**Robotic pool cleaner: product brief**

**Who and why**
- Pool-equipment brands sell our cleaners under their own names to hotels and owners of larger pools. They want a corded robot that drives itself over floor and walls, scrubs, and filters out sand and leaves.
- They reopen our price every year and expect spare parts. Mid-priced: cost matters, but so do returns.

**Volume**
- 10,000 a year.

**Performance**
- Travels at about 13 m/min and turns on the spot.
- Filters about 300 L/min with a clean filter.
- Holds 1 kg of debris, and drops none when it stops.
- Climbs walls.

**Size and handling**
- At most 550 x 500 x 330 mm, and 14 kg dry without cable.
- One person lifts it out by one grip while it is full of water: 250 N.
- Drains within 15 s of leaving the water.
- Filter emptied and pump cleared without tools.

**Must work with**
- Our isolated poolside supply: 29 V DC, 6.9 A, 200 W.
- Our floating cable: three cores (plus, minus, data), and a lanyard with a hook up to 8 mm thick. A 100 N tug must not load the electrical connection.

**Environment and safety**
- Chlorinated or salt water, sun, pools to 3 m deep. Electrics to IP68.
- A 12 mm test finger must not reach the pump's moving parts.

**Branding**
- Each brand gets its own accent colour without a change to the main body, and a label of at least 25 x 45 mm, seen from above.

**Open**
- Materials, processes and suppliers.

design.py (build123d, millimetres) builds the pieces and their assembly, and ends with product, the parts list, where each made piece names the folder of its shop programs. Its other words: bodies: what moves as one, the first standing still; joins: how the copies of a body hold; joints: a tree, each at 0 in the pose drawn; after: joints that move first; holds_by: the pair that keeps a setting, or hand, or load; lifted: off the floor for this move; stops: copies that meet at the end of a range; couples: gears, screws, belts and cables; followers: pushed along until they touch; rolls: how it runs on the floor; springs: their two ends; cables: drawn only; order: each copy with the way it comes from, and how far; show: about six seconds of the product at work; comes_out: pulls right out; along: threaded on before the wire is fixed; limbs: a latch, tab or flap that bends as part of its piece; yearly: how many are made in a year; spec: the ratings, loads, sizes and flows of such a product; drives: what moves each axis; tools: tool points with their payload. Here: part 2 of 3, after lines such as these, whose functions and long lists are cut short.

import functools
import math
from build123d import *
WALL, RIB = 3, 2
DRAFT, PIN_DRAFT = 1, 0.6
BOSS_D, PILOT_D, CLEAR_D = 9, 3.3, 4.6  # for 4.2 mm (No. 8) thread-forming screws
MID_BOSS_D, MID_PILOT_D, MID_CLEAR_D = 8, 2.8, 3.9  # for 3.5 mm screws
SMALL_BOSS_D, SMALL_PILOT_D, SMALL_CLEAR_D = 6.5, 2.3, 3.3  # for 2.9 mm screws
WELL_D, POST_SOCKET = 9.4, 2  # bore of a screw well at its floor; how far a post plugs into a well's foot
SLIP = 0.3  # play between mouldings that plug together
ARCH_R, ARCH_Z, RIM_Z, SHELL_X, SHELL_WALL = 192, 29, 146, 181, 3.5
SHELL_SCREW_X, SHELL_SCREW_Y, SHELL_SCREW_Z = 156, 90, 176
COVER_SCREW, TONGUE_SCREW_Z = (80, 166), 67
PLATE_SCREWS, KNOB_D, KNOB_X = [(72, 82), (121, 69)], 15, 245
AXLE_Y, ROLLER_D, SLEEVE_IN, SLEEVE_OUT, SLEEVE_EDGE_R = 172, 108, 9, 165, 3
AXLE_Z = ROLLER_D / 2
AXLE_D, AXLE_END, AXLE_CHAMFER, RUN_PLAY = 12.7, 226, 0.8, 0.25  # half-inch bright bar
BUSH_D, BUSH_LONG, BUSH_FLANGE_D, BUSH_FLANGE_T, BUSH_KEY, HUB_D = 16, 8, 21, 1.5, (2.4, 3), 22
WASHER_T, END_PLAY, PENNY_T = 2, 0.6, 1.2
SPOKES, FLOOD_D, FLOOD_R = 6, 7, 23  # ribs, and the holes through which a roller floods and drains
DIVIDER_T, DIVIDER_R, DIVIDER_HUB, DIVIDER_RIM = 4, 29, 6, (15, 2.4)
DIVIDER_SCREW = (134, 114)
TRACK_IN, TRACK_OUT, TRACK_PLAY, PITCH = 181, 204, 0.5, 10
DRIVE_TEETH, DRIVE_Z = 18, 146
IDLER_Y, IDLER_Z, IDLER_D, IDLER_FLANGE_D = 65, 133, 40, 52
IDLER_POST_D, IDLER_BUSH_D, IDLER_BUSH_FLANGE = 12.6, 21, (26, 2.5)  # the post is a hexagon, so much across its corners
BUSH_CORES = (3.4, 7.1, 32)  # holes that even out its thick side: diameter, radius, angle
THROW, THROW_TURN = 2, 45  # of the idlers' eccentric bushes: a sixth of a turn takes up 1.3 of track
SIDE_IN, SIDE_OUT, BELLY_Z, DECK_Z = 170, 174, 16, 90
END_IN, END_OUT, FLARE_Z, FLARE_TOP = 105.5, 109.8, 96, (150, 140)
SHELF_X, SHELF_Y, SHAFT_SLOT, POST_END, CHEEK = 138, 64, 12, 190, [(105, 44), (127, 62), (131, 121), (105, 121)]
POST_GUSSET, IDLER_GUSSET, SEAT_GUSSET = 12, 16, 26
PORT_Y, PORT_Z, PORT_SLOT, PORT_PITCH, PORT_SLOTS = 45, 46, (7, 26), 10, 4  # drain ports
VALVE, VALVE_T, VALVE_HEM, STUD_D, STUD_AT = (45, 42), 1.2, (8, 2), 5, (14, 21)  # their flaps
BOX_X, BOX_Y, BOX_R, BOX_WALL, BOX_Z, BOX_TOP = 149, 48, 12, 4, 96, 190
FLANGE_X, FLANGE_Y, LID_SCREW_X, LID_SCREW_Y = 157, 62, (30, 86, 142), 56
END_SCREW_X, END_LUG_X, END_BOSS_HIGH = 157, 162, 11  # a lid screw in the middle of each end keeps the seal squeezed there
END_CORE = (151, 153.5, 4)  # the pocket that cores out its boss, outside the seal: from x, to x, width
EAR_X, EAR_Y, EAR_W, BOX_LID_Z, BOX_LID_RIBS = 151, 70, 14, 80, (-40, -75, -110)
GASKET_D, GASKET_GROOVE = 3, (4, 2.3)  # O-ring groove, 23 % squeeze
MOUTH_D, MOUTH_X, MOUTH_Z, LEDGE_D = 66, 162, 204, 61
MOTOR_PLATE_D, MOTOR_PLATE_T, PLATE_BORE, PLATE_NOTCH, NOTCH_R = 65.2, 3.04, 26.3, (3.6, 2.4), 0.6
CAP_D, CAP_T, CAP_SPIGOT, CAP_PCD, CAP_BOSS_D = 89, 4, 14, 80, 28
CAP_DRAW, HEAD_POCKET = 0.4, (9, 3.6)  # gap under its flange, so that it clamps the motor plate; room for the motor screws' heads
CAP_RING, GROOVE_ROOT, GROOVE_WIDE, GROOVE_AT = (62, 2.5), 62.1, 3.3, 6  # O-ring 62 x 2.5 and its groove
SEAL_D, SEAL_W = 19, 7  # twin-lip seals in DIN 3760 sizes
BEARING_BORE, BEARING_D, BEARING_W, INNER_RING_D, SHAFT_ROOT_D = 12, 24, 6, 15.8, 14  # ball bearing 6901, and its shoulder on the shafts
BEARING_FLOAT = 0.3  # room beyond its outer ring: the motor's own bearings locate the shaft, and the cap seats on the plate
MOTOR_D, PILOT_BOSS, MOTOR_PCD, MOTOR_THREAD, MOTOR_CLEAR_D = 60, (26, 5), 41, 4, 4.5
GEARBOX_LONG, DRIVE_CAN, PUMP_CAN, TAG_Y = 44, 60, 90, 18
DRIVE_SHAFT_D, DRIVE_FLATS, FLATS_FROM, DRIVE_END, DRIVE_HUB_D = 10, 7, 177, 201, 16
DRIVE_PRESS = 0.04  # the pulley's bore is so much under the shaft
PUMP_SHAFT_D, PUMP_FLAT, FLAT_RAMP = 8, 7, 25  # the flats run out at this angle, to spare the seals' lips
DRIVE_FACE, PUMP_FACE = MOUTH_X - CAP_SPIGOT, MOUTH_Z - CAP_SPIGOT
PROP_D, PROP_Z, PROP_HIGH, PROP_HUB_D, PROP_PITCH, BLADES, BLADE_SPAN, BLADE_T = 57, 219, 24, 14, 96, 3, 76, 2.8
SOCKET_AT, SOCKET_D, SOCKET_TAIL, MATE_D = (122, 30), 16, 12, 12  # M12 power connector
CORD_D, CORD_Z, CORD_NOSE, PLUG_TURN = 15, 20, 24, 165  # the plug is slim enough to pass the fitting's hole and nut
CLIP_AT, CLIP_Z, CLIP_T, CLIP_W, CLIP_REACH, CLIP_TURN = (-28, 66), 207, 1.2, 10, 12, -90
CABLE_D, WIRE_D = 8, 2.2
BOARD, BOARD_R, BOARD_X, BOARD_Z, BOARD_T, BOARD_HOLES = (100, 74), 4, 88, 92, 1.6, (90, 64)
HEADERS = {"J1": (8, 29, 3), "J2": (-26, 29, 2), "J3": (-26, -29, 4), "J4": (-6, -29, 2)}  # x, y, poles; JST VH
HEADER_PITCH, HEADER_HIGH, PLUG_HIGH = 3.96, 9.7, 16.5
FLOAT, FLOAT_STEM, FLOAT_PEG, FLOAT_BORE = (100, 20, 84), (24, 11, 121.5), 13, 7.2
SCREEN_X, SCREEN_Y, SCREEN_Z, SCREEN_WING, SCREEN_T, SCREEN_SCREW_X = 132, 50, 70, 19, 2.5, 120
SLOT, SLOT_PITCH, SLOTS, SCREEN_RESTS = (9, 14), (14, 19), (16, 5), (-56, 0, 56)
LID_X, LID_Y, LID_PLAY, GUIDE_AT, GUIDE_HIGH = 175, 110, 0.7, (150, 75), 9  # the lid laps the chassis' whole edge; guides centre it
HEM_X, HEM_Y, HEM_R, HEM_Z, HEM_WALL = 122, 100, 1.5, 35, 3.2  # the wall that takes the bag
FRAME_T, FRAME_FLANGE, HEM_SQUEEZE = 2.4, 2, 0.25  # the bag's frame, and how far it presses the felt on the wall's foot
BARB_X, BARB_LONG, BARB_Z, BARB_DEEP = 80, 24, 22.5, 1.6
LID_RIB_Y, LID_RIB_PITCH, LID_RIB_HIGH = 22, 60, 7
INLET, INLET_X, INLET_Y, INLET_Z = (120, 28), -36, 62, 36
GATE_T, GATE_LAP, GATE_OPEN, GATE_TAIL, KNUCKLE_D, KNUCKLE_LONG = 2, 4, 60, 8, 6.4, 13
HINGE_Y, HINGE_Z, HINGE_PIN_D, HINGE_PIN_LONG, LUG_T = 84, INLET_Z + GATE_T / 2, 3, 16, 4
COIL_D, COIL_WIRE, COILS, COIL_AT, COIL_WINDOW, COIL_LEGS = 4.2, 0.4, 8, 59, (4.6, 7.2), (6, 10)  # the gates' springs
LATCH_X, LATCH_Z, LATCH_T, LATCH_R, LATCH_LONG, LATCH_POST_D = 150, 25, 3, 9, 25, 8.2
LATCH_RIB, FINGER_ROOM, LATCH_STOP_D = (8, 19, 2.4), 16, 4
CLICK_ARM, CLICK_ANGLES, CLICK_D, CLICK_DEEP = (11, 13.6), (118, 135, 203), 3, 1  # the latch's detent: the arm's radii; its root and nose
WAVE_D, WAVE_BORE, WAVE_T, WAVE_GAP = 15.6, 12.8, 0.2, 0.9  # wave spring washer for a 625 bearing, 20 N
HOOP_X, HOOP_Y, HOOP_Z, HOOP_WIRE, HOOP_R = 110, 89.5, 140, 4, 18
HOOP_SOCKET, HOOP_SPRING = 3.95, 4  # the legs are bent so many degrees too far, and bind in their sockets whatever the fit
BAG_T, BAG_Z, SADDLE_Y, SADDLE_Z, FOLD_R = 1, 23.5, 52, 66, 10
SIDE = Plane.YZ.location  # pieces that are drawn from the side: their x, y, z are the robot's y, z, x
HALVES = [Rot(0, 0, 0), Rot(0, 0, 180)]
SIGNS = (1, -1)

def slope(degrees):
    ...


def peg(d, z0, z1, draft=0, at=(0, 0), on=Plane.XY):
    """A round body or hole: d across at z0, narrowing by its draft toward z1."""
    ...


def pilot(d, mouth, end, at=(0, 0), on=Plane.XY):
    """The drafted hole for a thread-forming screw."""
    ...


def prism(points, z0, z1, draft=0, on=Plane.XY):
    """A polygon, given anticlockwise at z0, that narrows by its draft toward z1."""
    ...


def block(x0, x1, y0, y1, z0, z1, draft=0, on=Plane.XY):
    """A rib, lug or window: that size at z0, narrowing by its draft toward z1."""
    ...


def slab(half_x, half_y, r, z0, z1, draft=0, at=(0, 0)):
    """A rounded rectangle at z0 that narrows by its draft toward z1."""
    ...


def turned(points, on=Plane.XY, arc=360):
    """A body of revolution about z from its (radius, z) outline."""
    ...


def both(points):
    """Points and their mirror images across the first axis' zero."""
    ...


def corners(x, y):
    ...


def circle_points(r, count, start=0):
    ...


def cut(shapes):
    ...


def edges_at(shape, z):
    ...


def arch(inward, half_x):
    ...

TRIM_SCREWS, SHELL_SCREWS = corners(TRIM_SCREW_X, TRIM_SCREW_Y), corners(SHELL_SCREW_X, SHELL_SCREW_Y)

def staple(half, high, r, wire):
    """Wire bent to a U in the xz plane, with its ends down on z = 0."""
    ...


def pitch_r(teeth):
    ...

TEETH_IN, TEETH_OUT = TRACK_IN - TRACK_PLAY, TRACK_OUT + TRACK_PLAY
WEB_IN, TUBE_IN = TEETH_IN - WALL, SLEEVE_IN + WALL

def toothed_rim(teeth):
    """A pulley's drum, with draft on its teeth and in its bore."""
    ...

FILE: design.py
def make_bush():
    r, bore, (wide, long) = BUSH_D / 2 - 0.1, (AXLE_D + RUN_PLAY) / 2, BUSH_KEY
    with BuildPart() as bush:
        add(turned([(bore + 0.6, BUSH_FLANGE_T), (BUSH_FLANGE_D / 2, BUSH_FLANGE_T), (BUSH_FLANGE_D / 2, 0), (r, 0), (r - 0.09, 0.4 - BUSH_LONG),
                    (r - 0.3, -BUSH_LONG), (bore + 0.3, -BUSH_LONG), (bore, 0.3 - BUSH_LONG), (bore + 0.09, BUSH_FLANGE_T - 0.5)]))
        with PolarLocations(0, 2):
            add(block(r - 0.5, BUSH_FLANGE_D / 2 - 0.3, -wide / 2, wide / 2, 0, -long, DRAFT))
    return bush.part


def make_axle():
    with BuildPart() as axle:
        Cylinder(AXLE_D / 2, 2 * AXLE_END)
        chamfer(axle.edges().filter_by(GeomType.CIRCLE), AXLE_CHAMFER)
    return axle.part


def drive_bore(more, z0, z1, draft=0):
    """The shaft's section with its two flats, so much larger at z0."""
    d, across = DRIVE_SHAFT_D + more, DRIVE_FLATS + more
    return peg(d, z0, z1, draft).intersect(block(-across / 2, across / 2, -d, d, z0, z1, draft)).solids()[0]


def make_drive_pulley(broached=True):
    """Its bore is broached, and is tight on the shaft's flats from end to end."""
    with BuildPart() as pulley:
        add(peg(2 * pitch_r(DRIVE_TEETH) + 8, WEB_IN, TEETH_IN))
        chamfer(edges_at(pulley.part, TEETH_IN), 1.2)
        add([toothed_rim(DRIVE_TEETH), peg(DRIVE_HUB_D, DRIVE_END, TEETH_IN, -PIN_DRAFT)])
        with PolarLocations(0, SPOKES):
            add(block(DRIVE_SHAFT_D / 2 + 1.5, pitch_r(DRIVE_TEETH) - 4.6, -RIB / 2, RIB / 2, TEETH_IN, DRIVE_END - 4, PIN_DRAFT))
        cut([drive_bore(1.2, WEB_IN, WEB_IN + 1, 45), drive_bore(-DRIVE_PRESS, WEB_IN, DRIVE_END) if broached else drive_bore(-0.2, WEB_IN, DRIVE_END, PIN_DRAFT)])
    return pulley.part


def make_idler_bush():
    """An eccentric on the hexagonal post: set a flat further round, it tightens the track."""
    (flange_d, flange_t), r, start = IDLER_BUSH_FLANGE, IDLER_BUSH_D / 2, TEETH_IN + 0.2
    run, socket = (TEETH_OUT - start) * slope(PIN_DRAFT), [(THROW + x, y) for x, y in circle_points(IDLER_POST_D / 2 + 0.1, 6)]
    with BuildPart() as bush:
        add(turned([(0, start), (r - run - 0.5, start), (r - run, start + 0.5), (r, TEETH_OUT), (flange_d / 2, TEETH_OUT), (flange_d / 2 - 0.05, TEETH_OUT + flange_t),
                    (0, TEETH_OUT + flange_t)]))
        cut([prism(socket, TEETH_OUT, start, -PIN_DRAFT), peg(CLEAR_D, TEETH_OUT, TEETH_OUT + flange_t, at=(THROW, 0))])
        cut([peg(BUSH_CORES[0], start, TEETH_OUT, PIN_DRAFT, circle_points(BUSH_CORES[1], 1, 180 + s * BUSH_CORES[2])[0]) for s in SIGNS])
    return bush.part


def make_idler():
    """Its flange keeps the track on the drive pulley."""
    mid, r, bore, back = (TRACK_IN + TRACK_OUT) / 2, IDLER_D / 2, (IDLER_BUSH_D + SLIP) / 2, TEETH_OUT + 2.8
    run = (TRACK_OUT - TRACK_IN) * slope(PIN_DRAFT)
    inner_side = [(bore - run, TRACK_IN), (bore + 2.2, TRACK_IN), (bore + 2.2 + run, mid - 1.5), (r - 2.8 - run, mid - 1.5), (r - 2.8, TRACK_IN)]
    rim = [(r - run - 1, TRACK_IN), (r - run, TRACK_IN + 2), (r, TEETH_OUT), (IDLER_FLANGE_D / 2, TEETH_OUT + 0.5), (IDLER_FLANGE_D / 2 - 0.04, back), (r - 2.6, back)]
    outer_side = [(r - 2.8, mid + 1.5), (bore + 2.4 + run, mid + 1.5), (bore + 2.4, TRACK_OUT), (bore + 0.4, TRACK_OUT), (bore, TRACK_OUT - 0.4)]
    with BuildPart() as idler:
        add(turned(inner_side + rim + outer_side))
    return idler.part


def make_divider():
    y, z = DIVIDER_SCREW
    upright = Plane((y, 0, 0), x_dir=(1, 0, 0), z_dir=(0, 1, 0))
    with BuildPart() as divider:
        with BuildSketch() as plate:
            with BuildLine():  # its back lies between two ribs of the chassis
                nose = [(AXLE_Y + DIVIDER_R * math.cos(a), AXLE_Z + DIVIDER_R * math.sin(a)) for a in map(math.radians, (-90, -20, 50))]
                Polyline(nose[2], (y + 7, z), (y - 7, z), (END_OUT + 0.3, FLARE_Z - 2), (END_OUT + 0.3, nose[0][1]), nose[0])
                ThreePointArc(*nose)
            make_face()
        extrude(amount=DIVIDER_T / 2, both=True)
        with BuildSketch():  # a wide rim round its front fills the gap between the sleeves
            add(plate.sketch)
            offset(plate.sketch, amount=-DIVIDER_RIM[1], mode=Mode.SUBTRACT)
            Polygon((END_OUT + 8, 0), (2 * AXLE_Y, 0), (2 * AXLE_Y, z), (y + 12, z), (y + 12, AXLE_Z), (END_OUT + 8, AXLE_Z), align=None, mode=Mode.INTERSECT)
        extrude(amount=DIVIDER_RIM[0] / 2, both=True, taper=DRAFT)
        add([peg(AXLE_D + 7.5, 0, side * DIVIDER_HUB / 2, 3, (AXLE_Y, AXLE_Z)) for side in SIGNS])
        add(turned([(0, z - 18), (DIVIDER_T / 2 - 0.5, z - 18), (BOSS_D / 2, z - 14), (BOSS_D / 2, z), (0, z)], upright))
        cut(pilot(PILOT_D, z, z - 15, on=upright))
        r, half = (AXLE_D + RUN_PLAY) / 2, DIVIDER_HUB / 2
        cut(turned([(0, -half), (r + 0.6, -half), (r + 0.05, 0.5 - half), (r, 0), (r + 0.05, half - 0.5), (r + 0.6, half), (0, half)], Plane((AXLE_Y, AXLE_Z, 0))))
    return divider.part


# ---------------------------------------------------------------- chassis
SIDES = [half * SIDE for half in HALVES]
SEATS, SEAT_Z = corners(EAR_X, EAR_Y), BOX_Z + 1.5
POSTS, PORTS = both(PLATE_SCREWS + [COVER_SCREW]), both([(PORT_Y, PORT_Z)])
IDLER_BUSHES = {s: Pos(s * IDLER_Y, IDLER_Z) * Rot(0, 0, s * THROW_TURN - 90) for s in SIGNS}  # set midway
IDLER_POSTS = [place * Pos(THROW, 0) for place in IDLER_BUSHES.values()]
LID_TOP = BELLY_Z + WALL
SILL_Z = LID_TOP + 0.1  # the chassis' lower edge: suction draws the lid tight on it
ROOM_X, ROOM_Y = (inside + (DECK_Z - SILL_Z) * slope(PIN_DRAFT) - LID_PLAY for inside in (SIDE_IN, END_IN))  # how far the lid's guides and the bag's frame reach


def chassis_rooms():
    """The filter's room, which opens downward, and the motor unit's, which opens upward."""
    lean, flare = slope(PIN_DRAFT), FLARE_TOP[0] - 3.6
    levels = [(DECK_Z, END_IN), (FLARE_Z, END_IN + 0.1), (FLARE_TOP[1] + 0.8, flare), (ARCH_Z + ARCH_R + 9, flare + 1)]
    upper = Solid.make_loft([Wire.make_polygon([(*p, z) for p in corners(SIDE_IN + (z - DECK_Z) * lean, y)]) for z, y in levels], ruled=True)
    return [block(-SIDE_IN, SIDE_IN, -END_IN, END_IN, DECK_Z, BELLY_Z, -PIN_DRAFT), upper]


def side_wall_holes():
    """What the side cores form in one side wall, drawn from the side."""
    through = lambda d, at: peg(d, SIDE_IN - 0.5, SIDE_OUT + 0.5, -DRAFT, at)
    holes = [pilot(PILOT_D, POST_END, SIDE_OUT + 0.5, at) for at in POSTS]
    holes += [post * pilot(PILOT_D, TEETH_OUT, SIDE_OUT + 0.5) for post in IDLER_POSTS]
    for y, z in PORTS:
        holes += [through(STUD_D, (y + s * STUD_AT[0], z + STUD_AT[1])) for s in SIGNS]
        holes += [block(a - PORT_SLOT[0] / 2, a + PORT_SLOT[0] / 2, z - PORT_SLOT[1] / 2, z + PORT_SLOT[1] / 2, SIDE_IN - 0.5, SIDE_OUT + 0.5, -DRAFT)
                  for a in (y + (k - (PORT_SLOTS - 1) / 2) * PORT_PITCH for k in range(PORT_SLOTS))]
    first, last, roof = -LATCH_R - 0.5, LATCH_R + 6.5, LATCH_Z + LATCH_T + 0.8  # the latch rides up a ramp on to its slot's sill
    return holes + [prism([(first, LATCH_Z), (LATCH_R, LATCH_Z), (last, LATCH_Z - 0.8), (last, roof), (first, roof)], SIDE_IN, SIDE_OUT + 0.5, -DRAFT)]


def make_chassis():
    half = [(END_OUT - 0.8, SILL_Z), (END_OUT, FLARE_Z), FLARE_TOP, (FLARE_TOP[0] + 0.1, RIM_Z)]
    gable = arch(SHELL_WALL + 0.02, SIDE_OUT).intersect(block(-SIDE_OUT, SIDE_OUT, -200, 200, RIM_Z, 300)).solids()[0]  # the shell is drawn down on it
    gables = gable.cut(block(1 - SIDE_IN, SIDE_IN - 1, -200, 200, RIM_Z, 300)).solids()
    y, z = DIVIDER_SCREW
    drafted = block(-200, 200, 0, 200, SIDE_IN - 5, SIDE_IN + 0.9).rotate(Axis((0, DECK_Z, SIDE_IN), (1, 0, 0)), -PIN_DRAFT)
    side = [prism([(s * a, b) for a, b in CHEEK[::s]], SIDE_IN, SIDE_OUT).cut(drafted) for s in SIGNS]
    side += [peg(BOSS_D, POST_END, SIDE_OUT - 1, -PIN_DRAFT, at) for at in POSTS]
    for a, b in both(PLATE_SCREWS):  # the robot's weight bends these posts: upright gussets
        taper = turned([(0, SIDE_OUT - 1), (POST_GUSSET, SIDE_OUT - 1), (BOSS_D / 2 + 1, POST_END - 3), (0, POST_END - 3)], Plane((a, b, 0)))
        side += taper.intersect(block(a - 1.2, a + 1.2, b - 20, b + 20, SIDE_OUT - 1, POST_END, DRAFT)).solids()
    for post in IDLER_POSTS:  # with a cross of ribs for a shoulder
        side += [post * prism(circle_points(IDLER_POST_D / 2, 6), TEETH_OUT, SIDE_OUT - 1, -PIN_DRAFT)]
        side += [post * block(-u, u, -v, v, TEETH_IN, SIDE_OUT - 1, -DRAFT) for u, v in ((IDLER_GUSSET, 1), (1, IDLER_GUSSET))]
    with BuildPart() as chassis:
        add([prism(both(half), -SIDE_OUT, SIDE_OUT, on=Plane.YZ), *gables])
        add([place * shape for place in SIDES for shape in side])
        add([peg(WELL_D + 5.4, z, RIM_Z - 8, -DRAFT, (0, s * y)) for s in SIGNS])  # cups for the dividers' screws
        add([block(x, x + t * 3.4, s * (END_OUT - 2), s * (END_OUT + 4.5), FLARE_Z + 6, AXLE_Z - DIVIDER_R, PIN_DRAFT) for s in SIGNS for t in SIGNS
             for x in [t * (DIVIDER_T / 2 + 0.1)]])
        cut(chassis_rooms())
        deck = [block(i * SHELF_X, i * (SIDE_IN + 1), j * SHELF_Y, j * (END_IN + 1), DECK_Z, DECK_Z + WALL, DRAFT) for i, j in corners(1, 1)]
        deck += [peg(BOSS_D, end, DECK_Z + 1, -PIN_DRAFT, at) for at in SEATS for end in (SEAT_Z, DECK_Z - 8)]
        deck += [peg(WELL_D + 5.6, SHELL_SCREW_Z + POST_SOCKET, DECK_Z + 1, -PIN_DRAFT, at) for at in SHELL_SCREWS]
        deck += [block(i * (EAR_X + 3), i * (SIDE_IN + 2), j * EAR_Y - 1.3, j * EAR_Y + 1.3, DECK_Z + 1, DECK_Z - SEAT_GUSSET, PIN_DRAFT) for i, j in corners(1, 1)]
        add(deck)
        holes = [place * shape for place in SIDES for shape in side_wall_holes()]
        holes += [peg(PILOT_D, SEAT_Z, DECK_Z - 8, at=at) for at in SEATS]
        seat, top = SHELL_SCREW_Z - WALL, SHELL_SCREW_Z + POST_SOCKET
        well = [(0, DECK_Z), (WELL_D / 2 + 0.9, DECK_Z), (WELL_D / 2, seat), (CLEAR_D / 2, seat), (CLEAR_D / 2, SHELL_SCREW_Z), (BOSS_D / 2 + 0.15, SHELL_SCREW_Z),
                (BOSS_D / 2 + 0.7, top), (0, top)]
        holes += [turned(well, Plane((*at, 0))) for at in SHELL_SCREWS]
        holes += [turned([(0, z), (CLEAR_D / 2, z), (CLEAR_D / 2, z + WALL), (WELL_D / 2, z + WALL), (WELL_D / 2 + 0.5, RIM_Z), (0, RIM_Z)], Plane((0, s * y, 0)))
                  for s in SIGNS]
        cut(holes)
        with BuildSketch(Plane.YZ):  # the drive shafts drop into these slots
            with BuildLine():
                r = SHAFT_SLOT / 2
                Polyline((r, DRIVE_Z), (r + 1, DRIVE_Z + 90), (-r - 1, DRIVE_Z + 90), (-r, DRIVE_Z))
                ThreePointArc((-r, DRIVE_Z), (0, DRIVE_Z - r + 0.4), (r, DRIVE_Z))
            make_face()
        extrude(amount=SIDE_OUT, both=True, mode=Mode.SUBTRACT)
    return chassis.part


def make_drain_valve():
    """A thin flap that hangs by its hem. Suction holds it on its port; lifted out, the robot drains in some seconds."""
    neck, r, (hem, thick), top = SIDE_IN + 0.3 - SIDE_OUT, STUD_D / 2, VALVE_HEM, STUD_AT[1] + VALVE_HEM[0] / 2
    stud = [(0, 0), (r, 0), (r, neck), (r + 0.7, neck - 0.1), (r + 0.7, neck - 0.8), (r - 1, neck - 4), (0, neck - 4)]
    with BuildPart() as valve:
        add(slab(VALVE[0] / 2, VALVE[1] / 2, 2, 0, VALVE_T, at=(0, top - VALVE[1] / 2)))
        add(slab(VALVE[0] / 2, hem / 2, 2, 0, thick, at=(0, STUD_AT[1])))
        add([turned(stud, Plane((s * STUD_AT[0], STUD_AT[1], 0))) for s in SIGNS])
    return valve.part


# ---------------------------------------------------------------- motor unit
DRIVE_CAPS = [side * Pos(0, DRIVE_Z, DRIVE_FACE) for side in SIDES]  # right, left
CAPS = DRIVE_CAPS + [Pos(0, 0, PUMP_FACE)]
CAP_HOLES, MOTOR_HOLES = circle_points(CAP_PCD / 2, 4, 45), circle_points(MOTOR_PCD / 2, 4, 45)
SIDE_HOLES = [p for x in LID_SCREW_X for p in corners(x, LID_SCREW_Y)]
BOX_HOLES = SIDE_HOLES + [(s * END_SCREW_X, 0) for s in SIGNS]
BOARD_POSTS = [(BOARD_X + x, y) for x, y in corners(BOARD_HOLES[0] / 2, BOARD_HOLES[1] / 2)]
FLANGE_TOP, LID_FLANGE, RING_AT = BOX_Z + BOX_WALL, BOX_Z - 4.4, GROOVE_AT + GROOVE_WIDE / 2


def mouth(root):
    """The collar that takes a motor plate and a cap, with four bosses, and its holes; z = 0 is the motor's face, level with the plate's ledge."""
    r, top, lean, (wide, deep) = MOUTH_D / 2, CAP_SPIGOT - CAP_DRAW, slope(PIN_DRAFT), PLATE_NOTCH
    collar = [peg(MOUTH_D + 2 * BOX_WALL, top, root + 2, -PIN_DRAFT)] + [peg(MID_BOSS_D, top, root + 2, -PIN_DRAFT, at) for at in CAP_HOLES]
    ledge = [(0, root - 1), (LEDGE_D / 2 - 0.1, root - 1), (LEDGE_D / 2, -0.5), (LEDGE_D / 2 + 0.5, 0), (r - RING_AT * lean, 0)]
    bore = turned(ledge + [(r + (top - 1.5 - RING_AT) * lean, top - 1.5), (r + 0.7, top), (0, top)])
    keys = [half * block(MOTOR_PLATE_D / 2 - deep + SLIP, r + 1, (SLIP - wide) / 2, (wide - SLIP) / 2, -0.6, MOTOR_PLATE_T - SLIP, DRAFT) for half in HALVES]
    return collar, [bore.cut(*keys)] + [pilot(MID_PILOT_D, top, root + BOX_WALL, at) for at in CAP_HOLES]


MOUTHS = list(zip(CAPS, [BOX_X - BOX_WALL - 1 - DRIVE_FACE] * 2 + [BOX_TOP - BOX_WALL - PUMP_FACE]))


def box_body(inward):
    body = slab(BOX_X - inward, BOX_Y - inward, BOX_R - inward, BOX_Z, BOX_TOP - inward, PIN_DRAFT)
    return body.fillet(BOX_WALL + 1.5 - inward, edges_at(body, BOX_TOP - inward))


def end_cores(more=0):
    """The pockets between the box's end walls and the end screws, so much larger."""
    near, far, wide = END_CORE
    return [half * block(near - more, far + more, -wide / 2 - more, wide / 2 + more, BOX_Z, FLANGE_TOP + END_BOSS_HIGH - RIB + more, PIN_DRAFT) for half in HALVES]


def make_motor_box():
    with BuildPart() as box:
        add([box_body(0), slab(FLANGE_X, FLANGE_Y, 6, BOX_Z, FLANGE_TOP, DRAFT), slab(END_LUG_X, EAR_W / 2, 3, BOX_Z, FLANGE_TOP, DRAFT)])
        add([slab(EAR_W / 2, EAR_Y + EAR_W / 2, 3, BOX_Z, FLANGE_TOP, DRAFT, (s * EAR_X, 0)) for s in SIGNS])
        add([place * shape for place, root in MOUTHS for shape in mouth(root)[0]])
        add([peg(MID_BOSS_D, FLANGE_TOP + FLOAT_PEG, BOX_Z + 1, -PIN_DRAFT, at) for at in SIDE_HOLES])
        r = MID_BOSS_D / 2  # the end screws' bosses join flange and collar, and draw with the mouths' slides
        add([side * block(-r, r, BOX_Z + 1, FLANGE_TOP + END_BOSS_HIGH, END_SCREW_X + r, BOX_X - BOX_WALL / 2, -PIN_DRAFT) for side in SIDES])
        for x, y in corners(LID_SCREW_X[0], 1) + corners(LID_SCREW_X[2] - 4, 1):  # ribs against the water's pressure
            with BuildSketch(Plane.YZ.offset(x)):
                Polygon(*[(y * a, b) for a, b in [(BOX_Y - 2, BOX_Z + 1), (BOX_Y + 6, BOX_Z + 1), (BOX_Y + 1, BOX_TOP - 12), (BOX_Y - 2, BOX_TOP - 12)][::y]], align=None)
            add(extrude(amount=3, both=True, mode=Mode.PRIVATE).intersect(block(x - 1.7, x + 1.7, -80, 80, BOX_Z, BOX_TOP, PIN_DRAFT)).solids())
        cut(box_body(BOX_WALL))
        holes = [place * shape for place, root in MOUTHS for shape in mouth(root)[1]]
        holes += [pilot(MID_PILOT_D, BOX_Z, FLANGE_TOP + FLOAT_PEG - 2.5, at) for at in BOX_HOLES] + end_cores()
        holes += [turned([(0, BOX_Z), (BOSS_D / 2 + 0.6, BOX_Z), (BOSS_D / 2 + 0.15, SEAT_Z), (CLEAR_D / 2, SEAT_Z), (CLEAR_D / 2, FLANGE_TOP), (0, FLANGE_TOP)],
                         Plane((*at, 0))) for at in SEATS]
        cut(holes + [peg(SOCKET_D + 0.2, BOX_TOP - BOX_WALL, BOX_TOP, -DRAFT, SOCKET_AT)])
    return box.part


def box_ring(outward, z0, z1, draft=0):
    """The box's rim, so much further out."""
    return slab(BOX_X + outward, BOX_Y + outward, BOX_R + outward, z0, z1, draft)


def make_box_lid():
    wide, deep = GASKET_GROOVE
    floor = BOX_LID_Z + BOX_WALL
    with BuildPart() as lid:
        add([slab(FLANGE_X, FLANGE_Y, 6, BOX_Z, LID_FLANGE, DRAFT), box_ring(-BOX_WALL + 0.4, LID_FLANGE, BOX_LID_Z, 2), box_ring(-BOX_WALL - 0.2, BOX_Z, BOX_Z + 3, 8)])
        add(slab(END_LUG_X, EAR_W / 2, 3, BOX_Z, LID_FLANGE, DRAFT))
        add([peg(SMALL_BOSS_D, SCREEN_Z + SCREEN_T, BOX_LID_Z, -DRAFT, (s * SCREEN_SCREW_X, 0)) for s in SIGNS])
        for x in SCREEN_RESTS:  # a choked bag presses the screen on these
            add(block(x - 1.2, x + 1.2, 10 - BOX_Y, BOX_Y - 10, BOX_LID_Z, SCREEN_Z + SCREEN_T + SLIP, DRAFT))
        groove = box_ring(wide / 2 - 1, BOX_Z, BOX_Z - deep, DRAFT).cut(box_ring(-wide / 2 - 1, BOX_Z, BOX_Z - deep, -DRAFT))
        cut([box_ring(-2 * BOX_WALL + 0.6, BOX_Z + 3, floor, 2), groove])
        add([peg(SMALL_BOSS_D, BOARD_Z, floor, -DRAFT, at) for at in BOARD_POSTS])
        add([block(x - 1.2, x + 1.2, 6 - BOX_Y, BOX_Y - 6, floor, BOARD_Z - 1, DRAFT) for x in BOX_LID_RIBS])
        holes = [peg(MID_CLEAR_D, LID_FLANGE, BOX_Z, -DRAFT, at) for at in BOX_HOLES] + [peg(SMALL_PILOT_D, BOARD_Z, floor - 1.2, at=at) for at in BOARD_POSTS]
        cut(holes + [peg(SMALL_PILOT_D, SCREEN_Z + SCREEN_T, BOX_LID_Z + 1, at=(s * SCREEN_SCREW_X, 0)) for s in SIGNS])
    return lid.part


def make_box_seal():
    with BuildPart() as seal:
        with BuildSketch(mode=Mode.PRIVATE) as outline:
            RectangleRounded(2 * (BOX_X - 1), 2 * (BOX_Y - 1), BOX_R - 1)
        path = outline.sketch.wire()
        with BuildSketch(Plane(path @ 0, z_dir=path % 0)):
            Circle(GASKET_D / 2)
        sweep(path=path)
    return seal.part


SPIGOT_R, PILOT_R, PILOT_DEEP = MOUTH_D / 2 - 0.15, PILOT_BOSS[0] / 2 + 0.05, PILOT_BOSS[1] + 0.2
BEARING_END = PILOT_DEEP + BEARING_W
SEAT_END = BEARING_END + BEARING_FLOAT
SEAL_END, SHAFT_HOLE_R, CAP_TOP = SEAT_END + SEAL_W, DRIVE_SHAFT_D / 2 + 1, CAP_SPIGOT + CAP_T
CAP_BOSS_TOP, BEARING_R = SEAL_END + 1.5, BEARING_D / 2 + 0.02  # the bearing's outer ring slides in
# (radius, z) from the shaft's hole over the wet side to the flange's rim, over the spigot, and through the seats of motor, bearing and seal
CAP_WET = [(SHAFT_HOLE_R, CAP_BOSS_TOP), (CAP_BOSS_D / 2, CAP_BOSS_TOP), (CAP_BOSS_D / 2 + CAP_BOSS_TOP - CAP_TOP, CAP_TOP), (CAP_D / 2 - 0.5, CAP_TOP),
           (CAP_D / 2, CAP_TOP - 0.5), (CAP_D / 2, CAP_SPIGOT)]
CAP_SPIGOT_SIDE = [(SPIGOT_R, CAP_SPIGOT), (SPIGOT_R, GROOVE_AT + GROOVE_WIDE), (GROOVE_ROOT / 2, GROOVE_AT + GROOVE_WIDE), (GROOVE_ROOT / 2, GROOVE_AT),
                   (SPIGOT_R, GROOVE_AT), (SPIGOT_R, MOTOR_PLATE_T + 1), (SPIGOT_R - 0.6, MOTOR_PLATE_T)]
CAP_BORE = [(PILOT_R + 0.5, MOTOR_PLATE_T), (PILOT_R, MOTOR_PLATE_T + 0.5), (PILOT_R, PILOT_DEEP), (BEARING_R + 0.3, PILOT_DEEP), (BEARING_R, PILOT_DEEP + 0.5),
            (BEARING_R, SEAT_END), (SEAL_D / 2 + 0.3, SEAT_END), (SEAL_D / 2, SEAT_END + 0.8), (SEAL_D / 2, SEAL_END), (SHAFT_HOLE_R, SEAL_END)]


def make_motor_cap():
    """No screw passes through it into the box, and no water stands on it. It takes the motor's heat from the plate into the pool."""
    with BuildPart() as cap:
        with BuildSketch(Plane.XZ):
            Polygon(*(CAP_WET + CAP_SPIGOT_SIDE + CAP_BORE)[::-1], align=None)
        revolve(axis=Axis.Z)
        with Locations(*CAP_HOLES):
            Hole(MID_CLEAR_D / 2)
        cut([peg(HEAD_POCKET[0], MOTOR_PLATE_T, MOTOR_PLATE_T + HEAD_POCKET[1], at=at) for at in MOTOR_HOLES])
    return cap.part


def make_motor_plate():
    """The motor is screwed to it in the dry; two notches take the torque into the box."""
    wide, deep = PLATE_NOTCH
    with BuildPart() as plate:
        with BuildSketch():
            Circle(MOTOR_PLATE_D / 2)
            Circle(PLATE_BORE / 2, mode=Mode.SUBTRACT)
            with Locations(*MOTOR_HOLES):
                Circle(MOTOR_CLEAR_D / 2, mode=Mode.SUBTRACT)
            with PolarLocations(MOTOR_PLATE_D / 2, 2):
                RectangleRounded(2 * deep, wide, NOTCH_R, mode=Mode.SUBTRACT)
        extrude(amount=MOTOR_PLATE_T)
    return plate.part


def make_cap_ring():
    with BuildPart() as ring:
        Torus(sum(CAP_RING) / 2, CAP_RING[1] / 2)
    return ring.part


def lip_seal(shaft):
    """Two sprung lips back to back, with grease between them."""
    r, out, w = shaft / 2, SEAL_D / 2, SEAL_W / 2
    half = [(out, w - 0.6), (out - 0.3, w), (out - 1.2, w), (out - 1.3, 0.6), (r + 1.9, 0.6), (r + 2.1, w - 0.4), (r + 1.4, w - 0.2), (r, w - 1.4), (r + 1, 0.5)]
    with BuildPart() as seal:
        add(turned([(a, w + b) for a, b in half] + [(a, w - b) for a, b in half[::-1]]))
    return seal.part


def make_drive_seal():
    return lip_seal(DRIVE_SHAFT_D)


def make_pump_seal():
    return lip_seal(PUMP_SHAFT_D)


def bearing_ring(bore, d, wide):
    with BuildPart() as ring:
        add(washer(bore, d, wide))
        chamfer([e for e in ring.edges().filter_by(GeomType.CIRCLE) if 2 * e.radius > BEARING_D - 1 or 2 * e.radius < BEARING_BORE + 1], 0.3)
    return ring.part


def make_inner_ring():
    return bearing_ring(BEARING_BORE, INNER_RING_D, BEARING_W)


def make_outer_ring():
    return bearing_ring(INNER_RING_D + 0.6, BEARING_D, BEARING_W)


TAGS = (TAG_Y / 2 + 3, -TAG_Y / 2 - 3)

def motor_case(steps):
    """Face with pilot and tapped holes, a nose that keeps the bearing's outer ring, the body's (diameter, end) steps, and two brush terminals at the rear."""
    nose, z = PILOT_DEEP - 0.05, 0
    outline = [(0, PILOT_BOSS[1]), (BEARING_D / 2 - 2, PILOT_BOSS[1]), (BEARING_D / 2 - 2, nose), (BEARING_D / 2 - 0.4, nose), (BEARING_D / 2 - 0.4, PILOT_BOSS[1]),
               (PILOT_BOSS[0] / 2, PILOT_BOSS[1]), (PILOT_BOSS[0] / 2, 0)]
    for d, end in steps:
        outline += [(d / 2 - 0.6, z), (d / 2, z - 0.6), (d / 2, 0.6 - end), (d / 2 - 0.6, -end)]
        z = -end
    with BuildPart() as case:
        add(turned(outline + [(8, z), (8, z - 3), (0, z - 3)]))
        add([block(10, TAG_Y, y - 3, y + 3, z + 1, z - 4) for y in TAGS])
        cut([peg(MOTOR_THREAD, 0, -9, at=at) for at in MOTOR_HOLES] + [peg(SHAFT_ROOT_D + 0.1, PILOT_BOSS[1], -20)])
    return case.part


def make_drive_motor():
    return motor_case([(MOTOR_D, 10), (MOTOR_D, GEARBOX_LONG), (MOTOR_D - 2, GEARBOX_LONG + DRIVE_CAN - 12), (MOTOR_D - 2, GEARBOX_LONG + DRIVE_CAN)])


def make_pump_motor():
    return motor_case([(MOTOR_D, 12), (MOTOR_D, PUMP_CAN - 16), (MOTOR_D, PUMP_CAN)])


# the drive shafts end flush with their pulleys' hubs; the propeller's floor is clamped on its shaft's end
DRIVE_TIP, PUMP_TIP = DRIVE_END - DRIVE_FACE, PROP_Z + PROP_HIGH - WALL - PUMP_FACE


def motor_shaft(d, across, flats, shoulder, tip, thread):
    """It steps down from a shoulder to the bearing's seat and again to the seal's track, which the bearing so passes without touching."""
    deep = (d - across) / flats
    flat = [(d / 2 - deep, tip), (d / 2 - deep, shoulder), (d / 2 + deep, shoulder - 2 * deep / slope(FLAT_RAMP)), (d / 2 + deep, tip)]
    with BuildPart() as shaft:
        add(turned([(0, -20), (SHAFT_ROOT_D / 2, -20), (SHAFT_ROOT_D / 2, PILOT_DEEP), (BEARING_BORE / 2, PILOT_DEEP), (BEARING_BORE / 2, BEARING_END - 0.5),
                    (BEARING_BORE / 2 - 0.3, BEARING_END), (d / 2, BEARING_END), (d / 2, tip - 1.2), (d / 2 - 0.6, tip), (0, tip)]))
        cut([half * prism(flat, -d, d, on=Plane.XZ) for half in HALVES[:flats]])
        cut(peg(thread, tip, tip - 12))
    return shaft.part


def make_drive_shaft():
    return motor_shaft(DRIVE_SHAFT_D, DRIVE_FLATS, 2, FLATS_FROM - DRIVE_FACE, DRIVE_TIP, MOTOR_THREAD)


def make_pump_shaft():
    return motor_shaft(PUMP_SHAFT_D, PUMP_FLAT, 1, PROP_Z - 0.5 - PUMP_FACE, PUMP_TIP, 3)


def screw_sweep(first, last, z0, z1, r):
    """A sector between two angles at z0, wound up to z1 at the propeller's pitch, left-handed."""
    ends = [(r * math.cos(a), r * math.sin(a), z0) for a in map(math.radians, (first, (first + last) / 2, last))]
    roots = [(x * 3 / r, y * 3 / r, z0) for x, y, _ in ends]
    sector = Face(Wire([Edge.make_line(roots[0], ends[0]), Edge.make_three_point_arc(*ends), Edge.make_line(ends[2], roots[2]), Edge.make_three_point_arc(*roots[::-1])]))
    return Solid.extrude_linear_with_rotation(sector, (0, 0, z0), (0, 0, z1 - z0), -360 * (z1 - z0) / PROP_PITCH)


BLADE_START = 180 * PROP_HIGH / PROP_PITCH


def under_blades(r):
    """What lies below the blades' middle surfaces, out to r."""
    span = BLADE_SPAN + 6
    sector = Rot(0, 0, -span / 2) * turned([(1, 0), (r, 0), (r, PROP_HIGH), (1, PROP_HIGH)], arc=span)
    ramp = screw_sweep(BLADE_START - span - 20, BLADE_START, 0, PROP_HIGH, PROP_D / 2 + 5).intersect(sector).solids()[0]
    return [Rot(0, 0, 360 * k / BLADES) * ramp for k in range(BLADES)]


def make_propeller():
    thick, floor = 360 * BLADE_T / PROP_PITCH, PROP_HIGH - WALL
    with BuildPart() as blade:
        with BuildSketch() as plan:
            Circle(PROP_D / 2)
            Polygon((0, 0), *[(PROP_D, s * PROP_D * slope(BLADE_SPAN / 2)) for s in (-1, 1)], align=None, mode=Mode.INTERSECT)
            fillet(plan.vertices().sort_by(Axis.X)[1:], 6)
        extrude(amount=PROP_HIGH)
        add(screw_sweep(BLADE_START - thick / 2, BLADE_START + thick / 2, 0, PROP_HIGH, PROP_D / 2 + 2), mode=Mode.INTERSECT)
    with BuildPart() as propeller:
        add(peg(PROP_HUB_D + 0.4, 0, PROP_HIGH, PIN_DRAFT))
        cut([ramp.cut(peg(PROP_HUB_D - 0.1, PROP_HIGH, 0, PIN_DRAFT)) for ramp in under_blades(PROP_HUB_D)])  # the hub's draft turns round under each blade
        with PolarLocations(0, BLADES):
            add(blade.part)
        d, flat = PUMP_SHAFT_D + 0.1, PUMP_FLAT - PUMP_SHAFT_D / 2 + 0.05
        cut([*peg(d, floor, 0, -0.5).intersect(block(-d, flat, -d, d, floor, 0, -0.5)).solids(), peg(3.4, floor, PROP_HIGH)])
    return propeller.part


def make_board():
    with BuildPart() as board:
        with BuildSketch():
            RectangleRounded(*BOARD, BOARD_R)
            with GridLocations(*BOARD_HOLES, 2, 2):
                Circle(1.6, mode=Mode.SUBTRACT)
            for x, y, poles in HEADERS.values():  # pins and key boss of JST VH headers
                with Locations(Pos(x, y) * Rot(0, 0, 180 * (y < 0))):
                    with GridLocations(HEADER_PITCH, 0, poles, 1):
                        Circle(0.85, mode=Mode.SUBTRACT)
                    with Locations((-(poles - 1) * HEADER_PITCH / 2 - 1.5, 3.4)):
                        Circle(0.725, mode=Mode.SUBTRACT)
        extrude(amount=BOARD_T)
    return board.part


def plug_room(poles, play, z0, z1):
    """A JST VH plug with its key rib."""
    half = poles * HEADER_PITCH / 2
    return block(-half - play, half + play, -3.6 - play, 3.6 + play, z0, z1).fuse(block(-1.5 - play, 1.5 + play, 0, 4.4 + play, z0, z1))


def header(poles):
    half = poles * HEADER_PITCH / 2 + 0.96
    with BuildPart() as shroud:
        add(block(-half, half, -4.5, 5.2, 0, HEADER_HIGH))
        cut(plug_room(poles, 0, 2, HEADER_HIGH))
    return shroud.part


def wire_plug(poles):
    with BuildPart() as plug:
        add(plug_room(poles, 0.015, 2, PLUG_HIGH))
        with Locations((0, 0, PLUG_HIGH)):
            with GridLocations(HEADER_PITCH, 0, poles, 1):
                Box(2.8, 3.4, 2, mode=Mode.SUBTRACT)
    return plug.part


def make_supply_header():
    return header(3)


def make_motor_header():
    return header(2)


def make_pump_header():
    """Four poles, the middle two empty: the pump's plug fits no other header, and no smaller plug reaches both live pins."""
    return header(4)


def make_supply_plug():
    return wire_plug(3)


def make_motor_plug():
    return wire_plug(2)


def make_pump_plug():
    return wire_plug(4)


def make_socket():
    """Keyed three-pole panel socket, M16 x 1, with a gasket under its collar."""
    with BuildPart() as socket:
        add(turned([(0, -10), (7.5, -10), (SOCKET_D / 2, -9.5), (SOCKET_D / 2, 0), (10.4, 0), (10.4, 3), (MATE_D / 2, 3), (MATE_D / 2, 11), (4.4, 11), (4.4, 4), (0, 4)]))
        add([block(3.4, 5, -0.8, 0.8, 4, 11)] + [peg(2.4, -9, -SOCKET_TAIL, at=at) for at in circle_points(3.5, 3, 90)])
    return socket.part


def make_socket_nut():
    with BuildPart() as nut:
        with BuildSketch():
            RegularPolygon(9.5, 6, major_radius=False)
            Circle(SOCKET_D / 2, mode=Mode.SUBTRACT)
        extrude(amount=4)
    return nut.part


def make_cord_plug():
    """Angled plug with a screw collar, moulded on the fitting's lead."""
    r = CORD_D / 2
    with BuildPart() as plug:
        add(turned([(0, 4), (4.3, 4), (4.3, 11), (MATE_D / 2, 11), (MATE_D / 2, 3.5), (r, 3.5), (r, 13), (r - 1, 14), (r - 1, CORD_Z + 4), (r - 3, CORD_Z + 6.5),
                    (0, CORD_Z + 6.5)]))
        add(peg(CABLE_D + 3.5, 0, CORD_NOSE, 2, (0, CORD_Z), Plane.YZ))
        cut(Rot(0, 0, -PLUG_TURN) * block(3.3, 5, -0.9, 0.9, 4, 11))
    return plug.part


def make_cable_clip():
    r, bend = (CABLE_D + CLIP_T) / 2, 1 + CLIP_T / 2
    loop_z, leg_z = r + CLIP_T / 2, 1.5 * CLIP_T + 0.2
    fall = math.degrees(math.asin((loop_z - leg_z - bend) / (r + bend)))
    bend_x, end = (r + bend) * math.cos(math.radians(fall)), CLIP_REACH + 5
    with BuildPart() as clip:
        with BuildLine(Plane.XZ) as path:
            Line((end, CLIP_T / 2), (0, CLIP_T / 2))
            CenterArc((0, loop_z), r, -90, -270 - fall)
            CenterArc((bend_x, leg_z + bend), bend, 180 - fall, 90 + fall)
            Line((bend_x, leg_z), (end, leg_z))
        with BuildSketch(Plane(origin=(end, 0, CLIP_T / 2), x_dir=(0, 1, 0), z_dir=(-1, 0, 0))):
            Rectangle(CLIP_W, CLIP_T)
        sweep(path=path.line)
        cut(peg(4.4, -1, 5, at=(CLIP_REACH, 0)))
    return clip.part


FLOAT_OFF = BOX_Y + 0.2 + FLOAT[1] / 2 - LID_SCREW_Y


def make_float():
    with BuildPart() as foam:
        add(slab(FLOAT[0] / 2, FLOAT[1] / 2, 5, 0, FLOAT[2], DRAFT, (0, FLOAT_OFF)))
        fillet(edges_at(foam.part, FLOAT[2]), 3)
        add(slab(FLOAT_STEM[0] / 2, FLOAT_STEM[1] / 2, 4, FLOAT[2], FLOAT_STEM[2], DRAFT, (0, FLOAT_OFF)))  # the shell keeps it down by this stem
        cut(peg(FLOAT_BORE, 0, FLOAT_PEG + 2, DRAFT))
    return foam.part


# ---------------------------------------------------------------- filter
def screen_section(z, reach):
    """Half of the screen's floor at z with its wing, seen along x: the knee and the wing's tip."""
    knee = SCREEN_Y - (z - SCREEN_Z) * slope(22.5)
    return [(knee, z), (knee + reach, z + reach)]


def make_screen():
    under, over = screen_section(SCREEN_Z, SCREEN_WING), screen_section(SCREEN_Z + SCREEN_T, SCREEN_WING - SCREEN_T * (1 - slope(22.5)) + 0.6)
    outline = [(-a, b) for a, b in under[::-1]] + under + over[::-1] + [(-a, b) for a, b in over]
    with BuildPart() as screen:
        add(prism(outline, -SCREEN_X, SCREEN_X, on=Plane.YZ))
        add(block(-SCREEN_X, SCREEN_X, -90, 90, SCREEN_Z, SCREEN_Z + 30, DRAFT), mode=Mode.INTERSECT)
        with GridLocations(*SLOT_PITCH, *SLOTS):
            cut(block(-SLOT[0] / 2, SLOT[0] / 2, -SLOT[1] / 2, SLOT[1] / 2, SCREEN_Z, SCREEN_Z + SCREEN_T, -DRAFT))
        with GridLocations(SLOT_PITCH[0], 0, SLOTS[0], 1):
            cut([block(-SLOT[0] / 2, SLOT[0] / 2, s * (SCREEN_Y + 3), s * (SCREEN_Y + SCREEN_WING - 6), SCREEN_Z, SCREEN_Z + SCREEN_WING, -DRAFT) for s in SIGNS])
        cut([peg(SMALL_CLEAR_D, SCREEN_Z, SCREEN_Z + SCREEN_T, at=(s * SCREEN_SCREW_X, 0)) for s in SIGNS])
    return screen.part


GATE_HALF = INLET[0] / 2 + GATE_LAP
LUGS = [INLET_X + s * (GATE_HALF + 0.4 + LUG_T / 2) for s in SIGNS]
POCKET_Z = LATCH_Z + LATCH_T + WAVE_GAP
HOOP_FEET = corners(HOOP_X, HOOP_Y)


def pin_hole(x):
    return peg(HINGE_PIN_D - 0.03, x - LUG_T, x + LUG_T, at=(HINGE_Y, HINGE_Z), on=Plane.YZ)


def latch_pocket(wall):
    """Room for finger and thumb beside the latch's rib, whether it is locked or open."""
    room = FINGER_ROOM + LATCH_RIB[2] / 2 + wall
    return block(LATCH_X - room, LID_X + 9, -room, LATCH_LONG + 2 + wall, POCKET_Z + wall, BELLY_Z, -DRAFT)


def latch_pegs():
    """Two stops, and the peg behind which the locked latch clicks; they reach no lower than its blade."""
    side, nose_r = LATCH_R + LATCH_STOP_D / 2, CLICK_ARM[1]
    peg_r = nose_r + CLICK_D - CLICK_DEEP
    past = math.degrees(math.acos((nose_r**2 + peg_r**2 - (CLICK_D + 0.05) ** 2) / (2 * nose_r * peg_r)))
    pegs = [(LATCH_STOP_D, (LATCH_LONG - 9, -side)), (LATCH_STOP_D, (-side, LATCH_LONG - 5)), (CLICK_D, circle_points(peg_r, 1, CLICK_ANGLES[2] + past)[0])]
    return [peg(d, POCKET_Z, LATCH_Z, DRAFT, (LATCH_X + x, y)) for d, (x, y) in pegs]


def chimney(wall, foot):
    return slab(INLET[0] / 2 + wall, INLET[1] / 2 + wall, 2 + wall, INLET_Z, foot, -DRAFT, (INLET_X, INLET_Y))


def barb_seats(reach):
    """The pockets in one long wall into which the barbs of the bag's frame drop."""
    return [block(x - BARB_LONG / 2 - 1.5, x + BARB_LONG / 2 + 1.5, HEM_Y - BARB_DEEP - 0.1, reach, LID_TOP, BARB_Z + 0.2) for x in (BARB_X, -BARB_X)]


def guide(reach):
    """A rib with a lead-in, which finds the chassis' wall at that x."""
    top = LID_TOP + GUIDE_HIGH
    outline = [(reach - 10, LID_TOP), (reach, LID_TOP), (reach - 0.1, top - 5), (reach - 3, top), (reach - 7, top)]
    return prism(outline, -RIB, RIB, on=Plane.XZ).intersect(block(0, LID_X, -1.2, 1.2, LID_TOP, top + 1, DRAFT)).solids()[0]


def make_bottom_lid():
    turn = math.radians(GATE_OPEN)
    stop_y, stop_z = HINGE_Y + GATE_TAIL * math.cos(turn) - GATE_T / 2 * math.sin(turn), HINGE_Z - GATE_TAIL * math.sin(turn) - GATE_T / 2 * math.cos(turn)
    # one half: an inlet's chimney, its gate's lugs and stops, and a latch's pocket
    raised = [chimney(2.4, LID_TOP), latch_pocket(WALL).intersect(block(0, ROOM_X, -50, 50, LID_TOP, 50, DRAFT)).solids()[0]]
    raised += [block(x - LUG_T / 2, x + LUG_T / 2, HINGE_Y - 4, HINGE_Y + 4, HINGE_Z + 4, LID_TOP, -PIN_DRAFT) for x in LUGS]
    raised += [block(x - 1, x + 1, INLET_Y + INLET[1] / 2 + 1, stop_y + 3, stop_z, LID_TOP, -DRAFT) for x in (INLET_X - INLET[0] / 4, INLET_X + INLET[0] / 4)]
    raised += [peg(MID_BOSS_D, POCKET_Z + 8, POCKET_Z + 1, -DRAFT, (LATCH_X, 0))]
    raised += [Pos(0, s * GUIDE_AT[1]) * guide(ROOM_X) for s in SIGNS] + [Pos(s * GUIDE_AT[0], 0) * Rot(0, 0, 90) * guide(ROOM_Y) for s in SIGNS]
    hollow = [chimney(0, BELLY_Z), latch_pocket(0), *barb_seats(HEM_Y + 1)] + [pin_hole(x) for x in LUGS]
    with BuildPart() as lid:
        add(slab(LID_X, LID_Y, 2, BELLY_Z, LID_TOP, DRAFT))
        wall = slab(HEM_X, HEM_Y, HEM_R, LID_TOP, HEM_Z, PIN_DRAFT)
        add(wall.chamfer(1, None, edges_at(wall, HEM_Z)).cut(slab(HEM_X - HEM_WALL, HEM_Y - HEM_WALL, HEM_R, LID_TOP, HEM_Z, -PIN_DRAFT)))
        add([half * shape for half in HALVES for shape in raised] + [peg(HOOP_WIRE + 4.6, HEM_Z, LID_TOP, -PIN_DRAFT, at) for at in HOOP_FEET])
        with GridLocations(0, 2 * LID_RIB_Y, 1, 2):
            add(block(1 - HEM_X, HEM_X - 1, -RIB / 2, RIB / 2, LID_TOP, LID_TOP + LID_RIB_HIGH, DRAFT))
        with GridLocations(LID_RIB_PITCH, 0, 3, 1):
            add(block(-RIB / 2, RIB / 2, -LID_RIB_Y, LID_RIB_Y, LID_TOP, LID_TOP + LID_RIB_HIGH, DRAFT))
        cut([half * shape for half in HALVES for shape in hollow])
        post = ((LATCH_POST_D, LATCH_Z), (WAVE_BORE - SLIP, POCKET_Z - WAVE_GAP / 2))  # its shoulder centres the wave washer
        add([peg(d, POCKET_Z, end, DRAFT, (s * LATCH_X, 0)) for s in SIGNS for d, end in post] + [half * stop for half in HALVES for stop in latch_pegs()])
        cut([peg(MID_PILOT_D, LATCH_Z, POCKET_Z + 8, at=(s * LATCH_X, 0)) for s in SIGNS])
        r = HOOP_SOCKET / 2
        cut([turned([(0, LID_TOP), (r, LID_TOP), (r, HEM_Z - 0.6), (r + 0.5, HEM_Z), (0, HEM_Z)], Plane((*at, 0))) for at in HOOP_FEET])
    return lid.part


def make_gate():
    """Its hinge is the x axis."""
    tip = INLET_Y - INLET[1] / 2 - GATE_LAP - HINGE_Y
    with BuildPart() as gate:
        with BuildSketch():
            with Locations((0, (tip + GATE_TAIL) / 2)):
                RectangleRounded(2 * GATE_HALF, GATE_TAIL - tip, 2)
        extrude(amount=GATE_T / 2, both=True)
        for s in SIGNS:
            add(peg(KNUCKLE_D, s * GATE_HALF, s * (GATE_HALF - KNUCKLE_LONG - 2), on=Plane.YZ))
            cut(peg(HINGE_PIN_D + 0.5, s * GATE_HALF, s * (GATE_HALF - KNUCKLE_LONG), PIN_DRAFT, on=Plane.YZ))
        with GridLocations(INLET[0] / 3, 0, 3, 1):
            add(block(-0.75, 0.75, tip + 3, 0, GATE_T / 2, GATE_T / 2 + 1.5, 3))
        wide, long = COIL_WINDOW  # the spring lies on the pin in this window, and presses on the lug behind it
        cut(block(COIL_AT - wide / 2, COIL_AT + wide / 2, -long / 2, long / 2, -KNUCKLE_D, KNUCKLE_D))
        add(block(COIL_AT, COIL_AT + wide / 2 + 1, long / 2, long / 2 + RIB, 0, -COIL_LEGS[0] - 1, DRAFT))
    return gate.part


COIL_LONG = (COILS + 1) * COIL_WIRE
# the tips of a gate spring's legs, on the gate's lug and on the inlet's chimney, drawn a little into both
COIL_TIPS = [((COIL_LONG - COIL_WIRE) / 2, COIL_WINDOW[1] / 2 + 0.1, -COIL_LEGS[0]),
             ((COIL_WIRE - COIL_LONG) / 2, INLET_Y + INLET[1] / 2 + 2.5 - HINGE_Y, -COIL_LEGS[1])]


def make_gate_spring():
    """Wound up by 100 degrees as it sits, it shuts the gate in any attitude; 0.001 bar opens it."""
    with BuildPart() as spring:
        add(Plane.YZ.offset(-COIL_LONG / 2).location * washer(COIL_D - COIL_WIRE, COIL_D + COIL_WIRE, COIL_LONG))
        for s, tip in zip(SIGNS, COIL_TIPS):
            root = Vector(tip[0] - s * 0.02, s * COIL_D / 2, 0)
            add(peg(COIL_WIRE - 0.02, 0, (Vector(tip) - root).length, on=Plane(root, z_dir=Vector(tip) - root)))
    return spring.part


def make_hinge_pin():
    with BuildPart() as pin:
        add(peg(HINGE_PIN_D, 0, HINGE_PIN_LONG))
        chamfer(pin.edges().filter_by(GeomType.CIRCLE), 0.3)
    return pin.part


def make_latch():
    """The nose of its springy arm clicks behind a peg of the lid: with the wave washer's friction, 7 N on the rib's tip turn it."""
    (inner, outer), (root, free, nose), (near, far, thick) = CLICK_ARM, CLICK_ANGLES, LATCH_RIB
    sector = lambda r, first, last: Rot(0, 0, first) * turned([(r, 0), (outer, 0), (outer, LATCH_T), (r, LATCH_T)], arc=last - first)
    with BuildPart() as latch:
        with BuildSketch():
            SlotCenterPoint((LATCH_LONG / 2, 0), (0, 0), 2 * LATCH_R)
            Circle(LATCH_LONG, mode=Mode.INTERSECT)
            Circle(LATCH_POST_D / 2 + 0.15, mode=Mode.SUBTRACT)
        extrude(amount=LATCH_T)
        add([sector(LATCH_R - 1, root, free), sector(inner, root, nose + 7), peg(CLICK_D, 0, LATCH_T, at=circle_points(outer, 1, nose)[0])])
        add(block(near, far, -thick / 2, thick / 2, 0, BELLY_Z + 0.3 - LATCH_Z, 2))  # for finger and thumb
    return latch.part


def make_hoop():
    return staple(HOOP_X, HOOP_Z - LID_TOP, HOOP_R, HOOP_WIRE)


BAG_X, BAG_Y = (wall + BAG_T - HEM_SQUEEZE for wall in (HEM_X, HEM_Y))
LOBE_R = BAG_Y - HOOP_Y
LOBE_Z = HOOP_Z + HOOP_WIRE / 2 + BAG_T - LOBE_R  # the bag is drawn down on the hoops


def bag_corners(inward):
    """Half of the bag's outline, so far under its skin: the saddle's knee, the foot and top of a lobe, and the hem."""
    r, knee, z = LOBE_R - inward, SADDLE_Y + inward * slope(22.5), SADDLE_Z - inward
    return [(knee, z), (HOOP_Y - r, z + HOOP_Y - r - knee), (HOOP_Y - r, LOBE_Z + r), (HOOP_Y + r, LOBE_Z + r), (HOOP_Y + r, BAG_Z)]


def bag_section(inward):
    """Two lobes over the hoops, and a saddle under the screen."""
    knee, foot, (inner, top), _, hem = bag_corners(inward)
    with BuildSketch() as section:
        with BuildLine():
            FilletPolyline((0, knee[1]), knee, foot, (inner, LOBE_Z), radius=FOLD_R + inward)
            ThreePointArc((inner, LOBE_Z), (HOOP_Y, top), (hem[0], LOBE_Z))
            Polyline((hem[0], LOBE_Z), hem, (0, BAG_Z))
            mirror(about=Plane.YZ)
        make_face()
    return section.sketch


def make_bag():
    """One strip of felt, from hem to hem."""
    with BuildPart() as bag:
        with BuildSketch(Plane.YZ):
            add(bag_section(0))
            add(bag_section(BAG_T), mode=Mode.SUBTRACT)
        extrude(amount=BAG_X, both=True)
    return bag.part


def make_bag_end():
    with BuildPart() as end:
        extrude(bag_section(BAG_T), amount=BAG_T, dir=(0, 0, 1))
    return end.part


def make_bag_frame():
    """The hem is sewn inside it, and is pinched on the lid's wall all round. Off the robot, its long sides are pulled outward to free the barbs;
    in the robot, chassis and latch pockets stand closer behind it than the barbs are deep."""
    tip, out_x = HEM_Y - BARB_DEEP, LATCH_X - FINGER_ROOM - LATCH_RIB[2] / 2 - WALL - LID_PLAY
    barb = [(BAG_Y + 1, SILL_Z), (BAG_Y + 1, BARB_Z), (tip, BARB_Z), (tip, BARB_Z - 0.6), (HEM_Y, SILL_Z)]
    with BuildPart() as frame:
        add([slab(BAG_X + FRAME_T, BAG_Y + FRAME_T, FRAME_T, SILL_Z, HEM_Z, PIN_DRAFT), slab(out_x, ROOM_Y, 2 * FRAME_T, SILL_Z, SILL_Z + FRAME_FLANGE, DRAFT)])
        cut(block(0.1 - BAG_X, BAG_X - 0.1, 0.1 - BAG_Y, BAG_Y - 0.1, SILL_Z, HEM_Z, -PIN_DRAFT))
        add([half * prism(barb, x - BARB_LONG / 2, x + BARB_LONG / 2, on=Plane.YZ) for half in HALVES for x in (BARB_X, -BARB_X)])
    return frame.part


# ---------------------------------------------------------------- screws and washers, stainless steel
def pan_screw(d, long, pointed=True):
    head, high = {3: (5.6, 2.4), 4: (8, 3.1), 6: (12, 4.6)}.get(d, (1.9 * d, 0.83 * d))
    tip = [(0.1 * d, -long), (d / 2, 0.8 * d - long)] if pointed else [(0.38 * d, -long), (d / 2, 0.12 * d - long)]
    with BuildPart() as screw:
        add(turned([(0, -long), *tip, (d / 2, 0), (head / 2, 0), (head / 2, high), (0, high)]))
        fillet(edges_at(screw.part, high), 0.55 * high)
        with PolarLocations(0, 2, angular_range=180):  # cross recess
            add(block(-0.5 * d, 0.5 * d, -0.12 * d, 0.12 * d, high, 0.35 * high), mode=Mode.SUBTRACT)
    return screw.part


def washer(bore, d, thick):
    with BuildPart() as ring:
        with BuildSketch():
            Circle(d / 2)
            Circle(bore / 2, mode=Mode.SUBTRACT)
        extrude(amount=thick)
    return ring.part


def make_body_screw():
    return pan_screw(4.2, 16)


def make_box_screw():
    return pan_screw(3.5, 16)


def make_cap_screw():
    return pan_screw(3.5, 13)


def make_latch_screw():
    return pan_screw(3.5, 9.5)


def make_small_screw():
    return pan_screw(2.9, 13)


def make_short_screw():
    return pan_screw(2.9, 9.5)


def make_handle_screw():
    return pan_screw(6, 16, pointed=False)


def make_motor_screw():
    return pan_screw(4, 10, pointed=False)


def make_pulley_screw():
    return pan_screw(4, 12, pointed=False)


def make_propeller_screw():
    return pan_screw(3, 10, pointed=False)


def make_thrust_washer():
    return washer(13, 20, WASHER_T)


def make_penny_washer():
    return washer(4.3, 16, PENNY_T)


def make_handle_washer():
    return washer(6.4, 20, PENNY_T)


def make_clip_washer():
    return washer(4.3, 9, 0.8)


def make_latch_washer():
    return washer(3.7, 11, 0.8)


def make_wave_washer():
    rise = (WAVE_GAP - WAVE_T) / 2
    heights = [rise + rise * math.cos(math.radians(30 * k)) for k in range(36)]
    rims = [Edge.make_spline([(*p, z) for p, z in zip(circle_points(d / 2, 36), heights)], periodic=True) for d in (WAVE_BORE, WAVE_D)]
    with BuildPart() as spring:
        extrude(Face.make_surface_from_curves(*rims), amount=WAVE_T, dir=(0, 0, 1))
    return spring.part
